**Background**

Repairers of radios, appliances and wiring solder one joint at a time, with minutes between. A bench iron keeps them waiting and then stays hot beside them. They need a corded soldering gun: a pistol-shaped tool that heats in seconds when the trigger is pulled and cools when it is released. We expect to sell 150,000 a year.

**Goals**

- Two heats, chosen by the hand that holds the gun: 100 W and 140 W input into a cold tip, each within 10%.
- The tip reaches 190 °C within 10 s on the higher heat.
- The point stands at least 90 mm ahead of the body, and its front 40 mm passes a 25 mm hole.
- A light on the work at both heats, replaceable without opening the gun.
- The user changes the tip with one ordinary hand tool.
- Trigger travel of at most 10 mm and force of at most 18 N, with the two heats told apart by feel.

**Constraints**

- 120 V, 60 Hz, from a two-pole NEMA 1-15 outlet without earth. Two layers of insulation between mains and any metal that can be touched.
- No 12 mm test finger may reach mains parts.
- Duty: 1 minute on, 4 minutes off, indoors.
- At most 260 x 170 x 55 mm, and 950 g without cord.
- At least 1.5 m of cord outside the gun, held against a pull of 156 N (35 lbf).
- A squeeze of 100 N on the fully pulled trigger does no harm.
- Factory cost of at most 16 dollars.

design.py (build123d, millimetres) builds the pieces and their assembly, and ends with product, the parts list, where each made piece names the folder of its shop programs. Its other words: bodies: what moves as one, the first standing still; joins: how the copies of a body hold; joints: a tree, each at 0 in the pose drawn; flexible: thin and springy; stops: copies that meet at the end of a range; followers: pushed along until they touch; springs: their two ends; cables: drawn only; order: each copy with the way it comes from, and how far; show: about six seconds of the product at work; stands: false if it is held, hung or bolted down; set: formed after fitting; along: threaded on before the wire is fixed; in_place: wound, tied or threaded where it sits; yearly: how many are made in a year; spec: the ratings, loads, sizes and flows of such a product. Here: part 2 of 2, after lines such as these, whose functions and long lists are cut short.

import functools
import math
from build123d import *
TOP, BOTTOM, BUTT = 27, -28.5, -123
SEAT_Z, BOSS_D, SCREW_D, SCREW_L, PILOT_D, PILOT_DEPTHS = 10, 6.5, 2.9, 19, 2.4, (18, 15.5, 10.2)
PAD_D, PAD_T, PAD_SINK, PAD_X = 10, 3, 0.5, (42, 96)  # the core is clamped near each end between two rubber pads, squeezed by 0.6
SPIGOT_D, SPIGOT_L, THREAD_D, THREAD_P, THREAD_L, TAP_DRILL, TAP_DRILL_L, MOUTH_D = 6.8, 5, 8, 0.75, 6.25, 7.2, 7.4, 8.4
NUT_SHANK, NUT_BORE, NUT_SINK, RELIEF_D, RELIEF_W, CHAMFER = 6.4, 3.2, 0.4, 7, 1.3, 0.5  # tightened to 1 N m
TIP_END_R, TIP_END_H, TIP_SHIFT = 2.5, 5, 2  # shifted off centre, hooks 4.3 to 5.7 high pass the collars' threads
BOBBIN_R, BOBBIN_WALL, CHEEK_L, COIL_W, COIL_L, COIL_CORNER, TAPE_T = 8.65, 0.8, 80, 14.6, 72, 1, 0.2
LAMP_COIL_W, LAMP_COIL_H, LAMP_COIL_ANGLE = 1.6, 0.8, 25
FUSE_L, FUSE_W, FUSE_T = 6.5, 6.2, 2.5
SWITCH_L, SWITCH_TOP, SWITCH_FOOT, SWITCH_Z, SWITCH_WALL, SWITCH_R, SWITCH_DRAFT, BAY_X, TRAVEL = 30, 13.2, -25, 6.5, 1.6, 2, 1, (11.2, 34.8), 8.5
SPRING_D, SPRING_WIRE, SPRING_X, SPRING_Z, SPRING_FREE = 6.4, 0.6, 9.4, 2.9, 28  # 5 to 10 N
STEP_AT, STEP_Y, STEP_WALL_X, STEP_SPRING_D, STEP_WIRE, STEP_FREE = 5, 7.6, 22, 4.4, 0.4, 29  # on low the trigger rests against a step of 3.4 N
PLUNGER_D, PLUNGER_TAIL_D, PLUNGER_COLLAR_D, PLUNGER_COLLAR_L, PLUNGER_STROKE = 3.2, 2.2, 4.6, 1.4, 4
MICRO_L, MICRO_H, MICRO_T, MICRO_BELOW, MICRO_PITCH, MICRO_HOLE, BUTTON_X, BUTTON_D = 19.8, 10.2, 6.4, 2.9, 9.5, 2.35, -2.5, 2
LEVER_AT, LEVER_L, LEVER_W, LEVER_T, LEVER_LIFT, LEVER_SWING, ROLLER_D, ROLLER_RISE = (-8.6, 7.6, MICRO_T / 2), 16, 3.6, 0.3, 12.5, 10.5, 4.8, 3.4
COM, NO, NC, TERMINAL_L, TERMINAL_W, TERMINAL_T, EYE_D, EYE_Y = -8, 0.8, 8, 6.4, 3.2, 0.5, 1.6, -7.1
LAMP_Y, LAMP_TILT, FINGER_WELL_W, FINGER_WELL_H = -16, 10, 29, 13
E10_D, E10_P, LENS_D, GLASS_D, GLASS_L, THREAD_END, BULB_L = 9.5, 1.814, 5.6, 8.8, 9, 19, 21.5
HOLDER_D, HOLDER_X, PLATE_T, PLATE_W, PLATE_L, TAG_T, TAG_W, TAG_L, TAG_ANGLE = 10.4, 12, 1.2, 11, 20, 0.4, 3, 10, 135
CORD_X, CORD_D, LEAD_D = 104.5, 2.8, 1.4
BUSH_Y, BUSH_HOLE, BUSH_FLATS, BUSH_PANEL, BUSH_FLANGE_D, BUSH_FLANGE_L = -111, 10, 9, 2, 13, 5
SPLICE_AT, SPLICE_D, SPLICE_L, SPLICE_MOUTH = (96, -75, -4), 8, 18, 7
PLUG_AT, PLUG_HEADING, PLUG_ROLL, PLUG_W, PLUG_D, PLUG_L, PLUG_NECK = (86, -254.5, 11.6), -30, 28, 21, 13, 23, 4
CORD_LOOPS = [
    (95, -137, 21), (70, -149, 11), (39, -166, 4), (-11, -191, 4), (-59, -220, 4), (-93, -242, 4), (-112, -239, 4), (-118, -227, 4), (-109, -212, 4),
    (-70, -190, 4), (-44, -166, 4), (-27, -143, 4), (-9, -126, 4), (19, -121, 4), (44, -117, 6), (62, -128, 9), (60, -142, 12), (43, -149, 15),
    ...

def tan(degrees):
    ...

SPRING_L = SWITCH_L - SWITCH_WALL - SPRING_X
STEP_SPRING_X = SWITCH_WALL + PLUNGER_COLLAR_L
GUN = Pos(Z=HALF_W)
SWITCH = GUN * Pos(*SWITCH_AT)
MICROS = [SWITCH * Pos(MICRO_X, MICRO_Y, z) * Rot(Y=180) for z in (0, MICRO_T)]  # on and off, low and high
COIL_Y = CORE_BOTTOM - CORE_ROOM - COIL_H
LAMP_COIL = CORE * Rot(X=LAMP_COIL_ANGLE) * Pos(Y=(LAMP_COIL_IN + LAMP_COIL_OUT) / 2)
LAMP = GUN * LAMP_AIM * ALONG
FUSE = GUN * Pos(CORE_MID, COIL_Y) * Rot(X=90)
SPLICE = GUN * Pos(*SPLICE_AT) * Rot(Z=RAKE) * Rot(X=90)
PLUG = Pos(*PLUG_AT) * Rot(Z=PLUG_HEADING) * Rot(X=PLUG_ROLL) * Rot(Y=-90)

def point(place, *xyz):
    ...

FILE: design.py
def cable(d, finish, points):
    """A smooth cable through the points."""
    ways = [(points[min(k + 1, len(points) - 1)] - points[max(k - 1, 0)]).normalized() for k in range(len(points))]
    return {"d": d, "finish": finish, "through": [["frame", p, way] for p, way in zip(points, ways)]}


def inside(*points):
    return [point(GUN, *p) for p in points]


def into_splice(side):
    return [point(SPLICE, 0, 1.5 * side, z) for z in (0, SPLICE_MOUTH)]


def eye(micro, terminal):
    return [point(MICROS[micro], terminal, EYE_Y, MICRO_T / 2)]

def cord(side, ending):
    z = side * CORD_D / 2
    grip = [(CORD_X, BUTT - 3), (CORD_X, BUTT + 3), (CORD_X, BUSH_Y), (CORD_X, BUSH_Y + 7.5), (CORD_X - 2, BUSH_Y + 12), (96.5, -93), (91.5, -83)]
    plug = [point(PLUG, z, 0, PLUG_L + PLUG_NECK + more) for more in (0, 6)]
    return cable(CORD_D, "black plastic", plug + [Vector(p) + (0, 0, z) for p in CORD_LOOPS[::-1]] + inside(*[(*p, z) for p in grip]) + ending)


def behind_switch(x, z):
    """The way of a lead from the transformer down the back of the grip."""
    return inside((x, -29, z), (x, -39, z), (x + 5.5, -53, z), (x + 5, -66, z))


HOUSING = {"material": "PA6-GF30 V0", "finish": "black plastic"}
BULB, HOLDER = "lens-end lamp bulb E10, 2.2 V 0.25 A", "E10 lamp holder with solder tags"
MICRO = "subminiature microswitch with lever, roller, 20 x 10, 5 A, solder"
MICRO_UNITS = [[f"Microswitch {part}-{k}" for part in ("case", "lever", "terminals")] for k in (1, 2)]
PLUG_NAME = "NEMA mains plug 1-15P with finger hollows, 1.8 m cord SPT-1 18/2, 7 A"

product = {
    "name": "Dual-heat soldering gun",
    "yearly": 150000,
    "pieces": {
        "Housing right": {"folder": "housing_right", **HOUSING},
        "Housing left": {"folder": "housing_left", **HOUSING},
        "Label": {"folder": "label", "material": "PET", "finish": "#e8402a plastic"},
        "Core pad": {"bought": f"FOOT {PAD_D}x{PAD_T}"},
        "Screw": {"bought": f"TAPPING {SCREW_D}x{SCREW_L}"},
        "Barrel": {"folder": "barrel", "material": "copper", "finish": "nickel"},
        "Collar": {"folder": "collar", "material": "brass C360", "finish": "nickel", "threads": [{"male": False, "d": THREAD_D, "pitch": THREAD_P, "from": [0, 0, 0], "to": [0, 0, THREAD_L]}]},
        "Tip nut": {"folder": "tip_nut", "material": "brass C360", "finish": "nickel", "threads": [{"male": True, "d": THREAD_D, "pitch": THREAD_P, "from": [0, 0, RELIEF_W], "to": [0, 0, NUT_SHANK]}]},
        "Tip": {"folder": "tip", "material": "copper", "finish": "copper", "set": True},
        "Secondary strap": {"folder": "strap", "material": "copper", "finish": "nickel"},
        "Core": {"folder": "core", "material": "steel M400-50A", "finish": "#a8661e paint", "flexible": True},  # flexible only as it is spun through the coils; its end is then spot welded and the roll varnished rigid
        "Core liner": {"folder": "core_liner", "material": "PC V0", "finish": "#e8e0c8 plastic", "flexible": True},
        "Bobbin": {"folder": "bobbin", "material": "PBT-GF30 V0", "finish": "#35302c plastic"},
        # Of both windings only the wire is bought; the maker winds it
        "Primary winding": {"bought": "enamelled copper wire 0.335 mm, 90 m: transformer winding 120 V 140 W, 460 turns tapped at 400", "material": "copper", "finish": "copper", "grams": 71},
        "Lamp winding": {"bought": "enamelled copper wire 0.35 mm, 1.4 m: transformer winding 2.2 V, 8 turns, taped", "material": "copper", "finish": "copper", "grams": 1.2},
        "Coil tape": {"bought": "polyester insulating tape 130 C, three layers", "material": "PET", "finish": "#d8a020 plastic", "grams": 0.9, "flexible": True},
        "Thermal fuse": {"bought": "thermal fuse 130 C, 3 A 250 V, insulated case and sleeved leads", "material": "bakelite", "finish": "black plastic", "grams": 0.5},
        "Coil separator": {"folder": "coil_separator", "material": "PC V0", "finish": "#e8e0c8 plastic"},
        "Wedge": {"folder": "wedge", "material": "card", "finish": "#b08850 card"},
        "Insulating strip": {"folder": "insulating_strip", "material": "card", "finish": "#b08850 card"},
        "Switch base": {"folder": "switch_base", "material": "PBT-GF30 V0", "finish": "#35302c plastic", "set": True},
        "Switch cover": {"folder": "switch_cover", "material": "PBT-GF30 V0", "finish": "#35302c plastic"},

        "Microswitch case": {"bought": MICRO, "material": "pbt", "finish": "black plastic", "grams": 1.3},
        "Microswitch lever": {"bought": MICRO, "material": "stainless steel 301", "finish": "stainless steel", "grams": 0.25},
        "Microswitch terminals": {"bought": MICRO, "material": "brass", "finish": "silver-plated", "grams": 0.28},
        "Trigger": {"folder": "trigger", "material": "PA6 V0", "finish": "#e0202c plastic"},
        "Return spring": {"folder": "spring", "material": "spring steel", "finish": "steel"},
        "Step plunger": {"folder": "step_plunger", "material": "PA6 V0", "finish": "white plastic"},
        "Step spring": {"folder": "step_spring", "material": "spring steel", "finish": "steel"},
        "Bulb glass": {"bought": BULB, "material": "glass", "finish": "clear", "grams": 0.5},
        "Bulb cap": {"bought": BULB, "material": "brass", "finish": "nickel", "grams": 1, "threads": [{"male": True, "d": E10_D, "pitch": E10_P, "from": [0, 0, HOLDER_X], "to": [0, 0, THREAD_END]}]},
        "Lamp holder shell": {"bought": HOLDER, "material": "brass", "finish": "brass", "grams": 1, "threads": [{"male": False, "d": E10_D, "pitch": E10_P, "from": [0, 0, HOLDER_X], "to": [0, 0, BULB_L]}]},
        "Lamp holder plate": {"bought": HOLDER, "material": "phenolic laminate", "finish": "brown plastic", "grams": 0.4},
        "Lamp holder contact": {"bought": HOLDER, "material": "brass", "finish": "brass", "grams": 0.2},
        "Splice": {"bought": "closed-end crimp wire connector, 22-16 AWG, 300 V", "material": "PA6", "finish": "white plastic", "grams": 0.6},
        "Strain relief bushing": {"bought": "strain relief bushing of the cord set, moulded on its SPT-1 18/2 cord, holds 160 N", "material": "pvc", "finish": "black plastic", "grams": 1.7},
        "Plug body": {"bought": PLUG_NAME, "material": "pvc", "finish": "black plastic", "grams": 8},
        "Plug blades": {"bought": PLUG_NAME, "material": "brass", "finish": "brass", "grams": 3.5}},
    "bodies": {"frame": ["Housing right-1"], "trigger": ["Trigger-1"], "plunger": ["Step plunger-1"], "roller 1": ["Microswitch lever-1"], "roller 2": ["Microswitch lever-2"]},
    "joins": [
        *[[f"Barrel-{k}", other, "solder"] for k in (1, 2) for other in (f"Collar-{k}", "Secondary strap-1")],  # silver brazed in a fixture
        *[[a, b, "glue"] for a, b in (  # bonded all at once by dipping in solvent-free epoxy varnish and baking at 110 C, which the polycarbonate films bear
            ("Primary winding-1", "Bobbin-1"), ("Coil tape-1", "Primary winding-1"), ("Wedge-1", "Coil tape-1"), ("Wedge-1", "Secondary strap-1"), ("Coil separator-1", "Coil tape-1"),
            ("Core liner-1", "Bobbin-1"), ("Core liner-1", "Core-1"), ("Lamp winding-1", "Core liner-1"), ("Insulating strip-1", "Secondary strap-1"))],
        ["Thermal fuse-1", "Coil tape-1", "glue"],  # taped on after the bake, which would weaken it
        *[[f"Core pad-{k}", half, "glue"] for half, pads in (("Housing right-1", (1, 2)), ("Housing left-1", (3, 4))) for k in pads],
        ["Switch base-1", "Switch cover-1", "stake"], ["Label-1", "Housing left-1", "glue"],
        ["Bulb glass-1", "Bulb cap-1", "glue"]],  # cemented by the bulb's maker
    "joints": [
        {"name": "pull", "type": "slide", "on": "frame", "moves": "trigger", "at": point(SWITCH, 0, 0, 0), "axis": [1, 0, 0], "range": [0, TRAVEL]},
        {"name": "step", "type": "slide", "on": "frame", "moves": "plunger", "at": point(SWITCH, 0, STEP_Y, SPRING_Z), "axis": [1, 0, 0], "range": [0, PLUNGER_STROKE]},
        *[{"name": f"lever {k}", "type": "hinge", "on": "frame", "moves": f"roller {k}", "at": point(at, *LEVER_AT), "axis": [0, 0, 1], "range": [0, LEVER_SWING]} for k, at in enumerate(MICROS, 1)]],
    "stops": [*[{"joint": "pull", "at": at, "between": ["Trigger-1", "Switch base-1"]} for at in (0, TRAVEL)],
              *[{"joint": "step", "at": at, "between": ["Step plunger-1", "Switch base-1"]} for at in (0, PLUNGER_STROKE)]],
    "followers": [{"joint": "step", "between": ["Step plunger-1", "Trigger-1"], "toward": -1},
                  *[{"joint": f"lever {k}", "between": [f"Microswitch lever-{k}", "Trigger-1"], "toward": -1} for k in (1, 2)]],
    "springs": [{"copy": "Return spring-1", "from": ["trigger", point(SWITCH, SPRING_X, 0, SPRING_Z)], "to": ["frame", point(SWITCH, SPRING_X + SPRING_L, 0, SPRING_Z)]},
                {"copy": "Step spring-1", "from": ["plunger", point(SWITCH, STEP_SPRING_X, STEP_Y, SPRING_Z)], "to": ["frame", point(SWITCH, STEP_WALL_X, STEP_Y, SPRING_Z)]}],
    "cables": [  # live, first microswitch, fuse, second microswitch, end or tap of the primary, its start, neutral
        cord(1, inside((88.5, -75, 0), (83.5, -71.5, -3.2)) + eye(0, COM)),  # live core
        cord(-1, inside((90, -76, -4), (90.5, -70, -5), (93.5, -70, -3)) + into_splice(1)),  # neutral core
        cable(LEAD_D, "black plastic", [point(FUSE, FUSE_L / 2, -1.5, FUSE_T / 2)] + inside((77, -27, -1.5)) + behind_switch(80, -1.5) + inside((82, -72.5, -0.7), (78, -75, -3), (72.5, -73.5, -3.2)) + eye(0, NO)),
        cable(LEAD_D, "black plastic", [point(FUSE, FUSE_L / 2, 1.5, FUSE_T / 2)] + inside((77, -27, 2.5)) + behind_switch(80, 3) + inside((82, -70.5, 3.2)) + eye(1, COM)),
        cable(LEAD_D, "yellow plastic", inside((81.5, COIL_Y + TAPE_T, 0)) + behind_switch(81.5, 0) + inside((82.5, -73.5, 1), (76, -77, 1.5), (66, -75.5, 3)) + eye(1, NC)),  # end of the primary, low heat
        cable(LEAD_D, "red plastic", inside((81.5, COIL_Y + TAPE_T, 2)) + behind_switch(81.5, 2) + inside((82.5, -73.5, 3), (77.5, -75, 3.2), (72.5, -73.5, 3.2)) + eye(1, NO)),  # its tap, high heat
        cable(LEAD_D, "white plastic", inside((82, COIL_Y + TAPE_T, -3)) + behind_switch(82, -3)[:3] + inside((92, -66, -5)) + into_splice(-1)),  # its start
        cable(LEAD_D, "blue plastic", [point(LAMP_COIL, -COIL_L / 2 - LAMP_COIL_H, -3, 0)] + inside((29.5, 9, 7.5), (25.5, 5, 9.5), (22.5, -2, 8), (20.5, -6.5, 3)) + [point(LAMP, 0, TAG_L - 1, BULB_L - TAG_T)]),  # lamp leads
        cable(LEAD_D, "blue plastic", [point(LAMP_COIL, -COIL_L / 2 - LAMP_COIL_H, 0, 0)] + inside((31, 9.5, 9.5), (26.5, 5, 11), (23, -3, 10), (22, -9, 8)) + [point(LAMP * Rot(Z=TAG_ANGLE), TAG_L - 0.5, 0, BULB_L + PLATE_T)])],
    "order": [
        {"group": "secondary", "steps": [
            {"put": ["Secondary strap-1"]},
            {"put": ["Barrel-1", "Barrel-2"], "from": [-1, 0, 0], "travel": 20},
            {"put": ["Collar-1", "Collar-2"], "from": [-1, 0, 0], "travel": 15}]},
        {"group": "coil", "steps": [{"put": ["Bobbin-1"]}, {"put": ["Primary winding-1"], "in_place": "wound"}, {"put": ["Coil tape-1"], "in_place": "wound"},
                                    {"put": ["Wedge-1"], "from": [0, 1, 0], "travel": 15}]},
        {"group": "transformer", "steps": [
            {"put": ["@secondary"]},
            {"put": ["@coil"], "from": [0, -1, 0], "travel": 20},
            {"put": ["Core liner-1"], "in_place": "wound"},
            {"put": ["Core-1"], "in_place": "wound"},
            {"put": ["Insulating strip-1"], "from": [0, 0, -1], "travel": 25},
            {"put": ["Lamp winding-1"], "in_place": "threaded"},
            {"put": ["Coil separator-1"], "from": [-1, 0, 0], "travel": 10},
            {"put": ["Thermal fuse-1"], "from": [0, -1, 0], "travel": 10}]},
        {"group": "step", "steps": [{"put": ["Step plunger-1"]}, {"put": ["Step spring-1"], "from": [1, 0, 0], "travel": 25}]},
        {"group": "switch", "steps": [
            {"put": ["Switch base-1"]},
            *[{"put": unit, "from": [0, 0, 1], "travel": 20} for unit in MICRO_UNITS],
            {"put": ["Trigger-1"], "from": [0, 0, 1], "travel": 20},
            {"put": ["Return spring-1"], "from": [0, 0, 1], "travel": 15},  # each spring is pressed to length and dropped between its seats
            {"put": ["@step"], "from": [0, 0, 1], "travel": 15},
            {"put": ["Switch cover-1"], "from": [0, 0, 1], "travel": 20}]},
        {"group": "left half", "steps": [{"put": ["Housing left-1"]}, {"put": ["Core pad-3", "Core pad-4"], "from": [0, 0, -1], "travel": 30}]},
        {"put": ["Housing right-1"]},
        {"put": ["Core pad-1", "Core pad-2"], "from": [0, 0, 1], "travel": 30},
        {"put": ["@transformer"], "from": [0, 0, 1], "travel": 40},
        {"put": ["@switch"], "from": [0, 0, 1], "travel": 40},
        {"put": ["Lamp holder shell-1", "Lamp holder plate-1", "Lamp holder contact-1"], "from": [0, 0, 1], "travel": 40},
        {"put": ["Strain relief bushing-1", "Splice-1"], "from": [0, 0, 1], "travel": 30},
        {"put": ["Plug body-1", "Plug blades-1"], "from": [0, 0, 1], "travel": 30},  # moulded on the cord, which is laid in with its bushing
        {"put": ["@left half"], "from": [0, 0, 1], "travel": 40},
        {"put": ["Screw-1", "Screw-2", "Screw-3"], "from": [0, 0, 1], "travel": 40},
        {"put": ["Bulb glass-1", "Bulb cap-1"], "from": [-1, tan(LAMP_TILT), 0], "travel": 30},
        {"put": ["Tip-1"], "path": [[0, 0, -TIP_SHIFT], [-25, 0, 0]]},
        {"put": ["Tip nut-1", "Tip nut-2"], "along": "Tip-1"},  # slid on before the hooks are bent, they wait on the legs clear of the collars, and are then screwed home
        {"put": ["Label-1"], "from": [0, 0, 1], "travel": 10}],
    "show": [{"move": {"pull": STEP_AT}, "seconds": 1}, {"light": True, "seconds": 1.5}, {"move": {"pull": TRAVEL}, "seconds": 1}, {"light": True, "seconds": 1.5},
             {"move": {"pull": 0}, "seconds": 0.5}, {"light": False, "seconds": 0.5}],
    "stands": False,  # a hand tool, for 1 minute on and 4 off
    "spec": {"volts": 120, "watts": 140, "hot": {"Tip-1": 549}, "work": [{"drive": "pull", "by": "finger", "out": "pull", "travel": TRAVEL}],
             "loads": [{"joint": "pull", "newtons": 100}]},
}
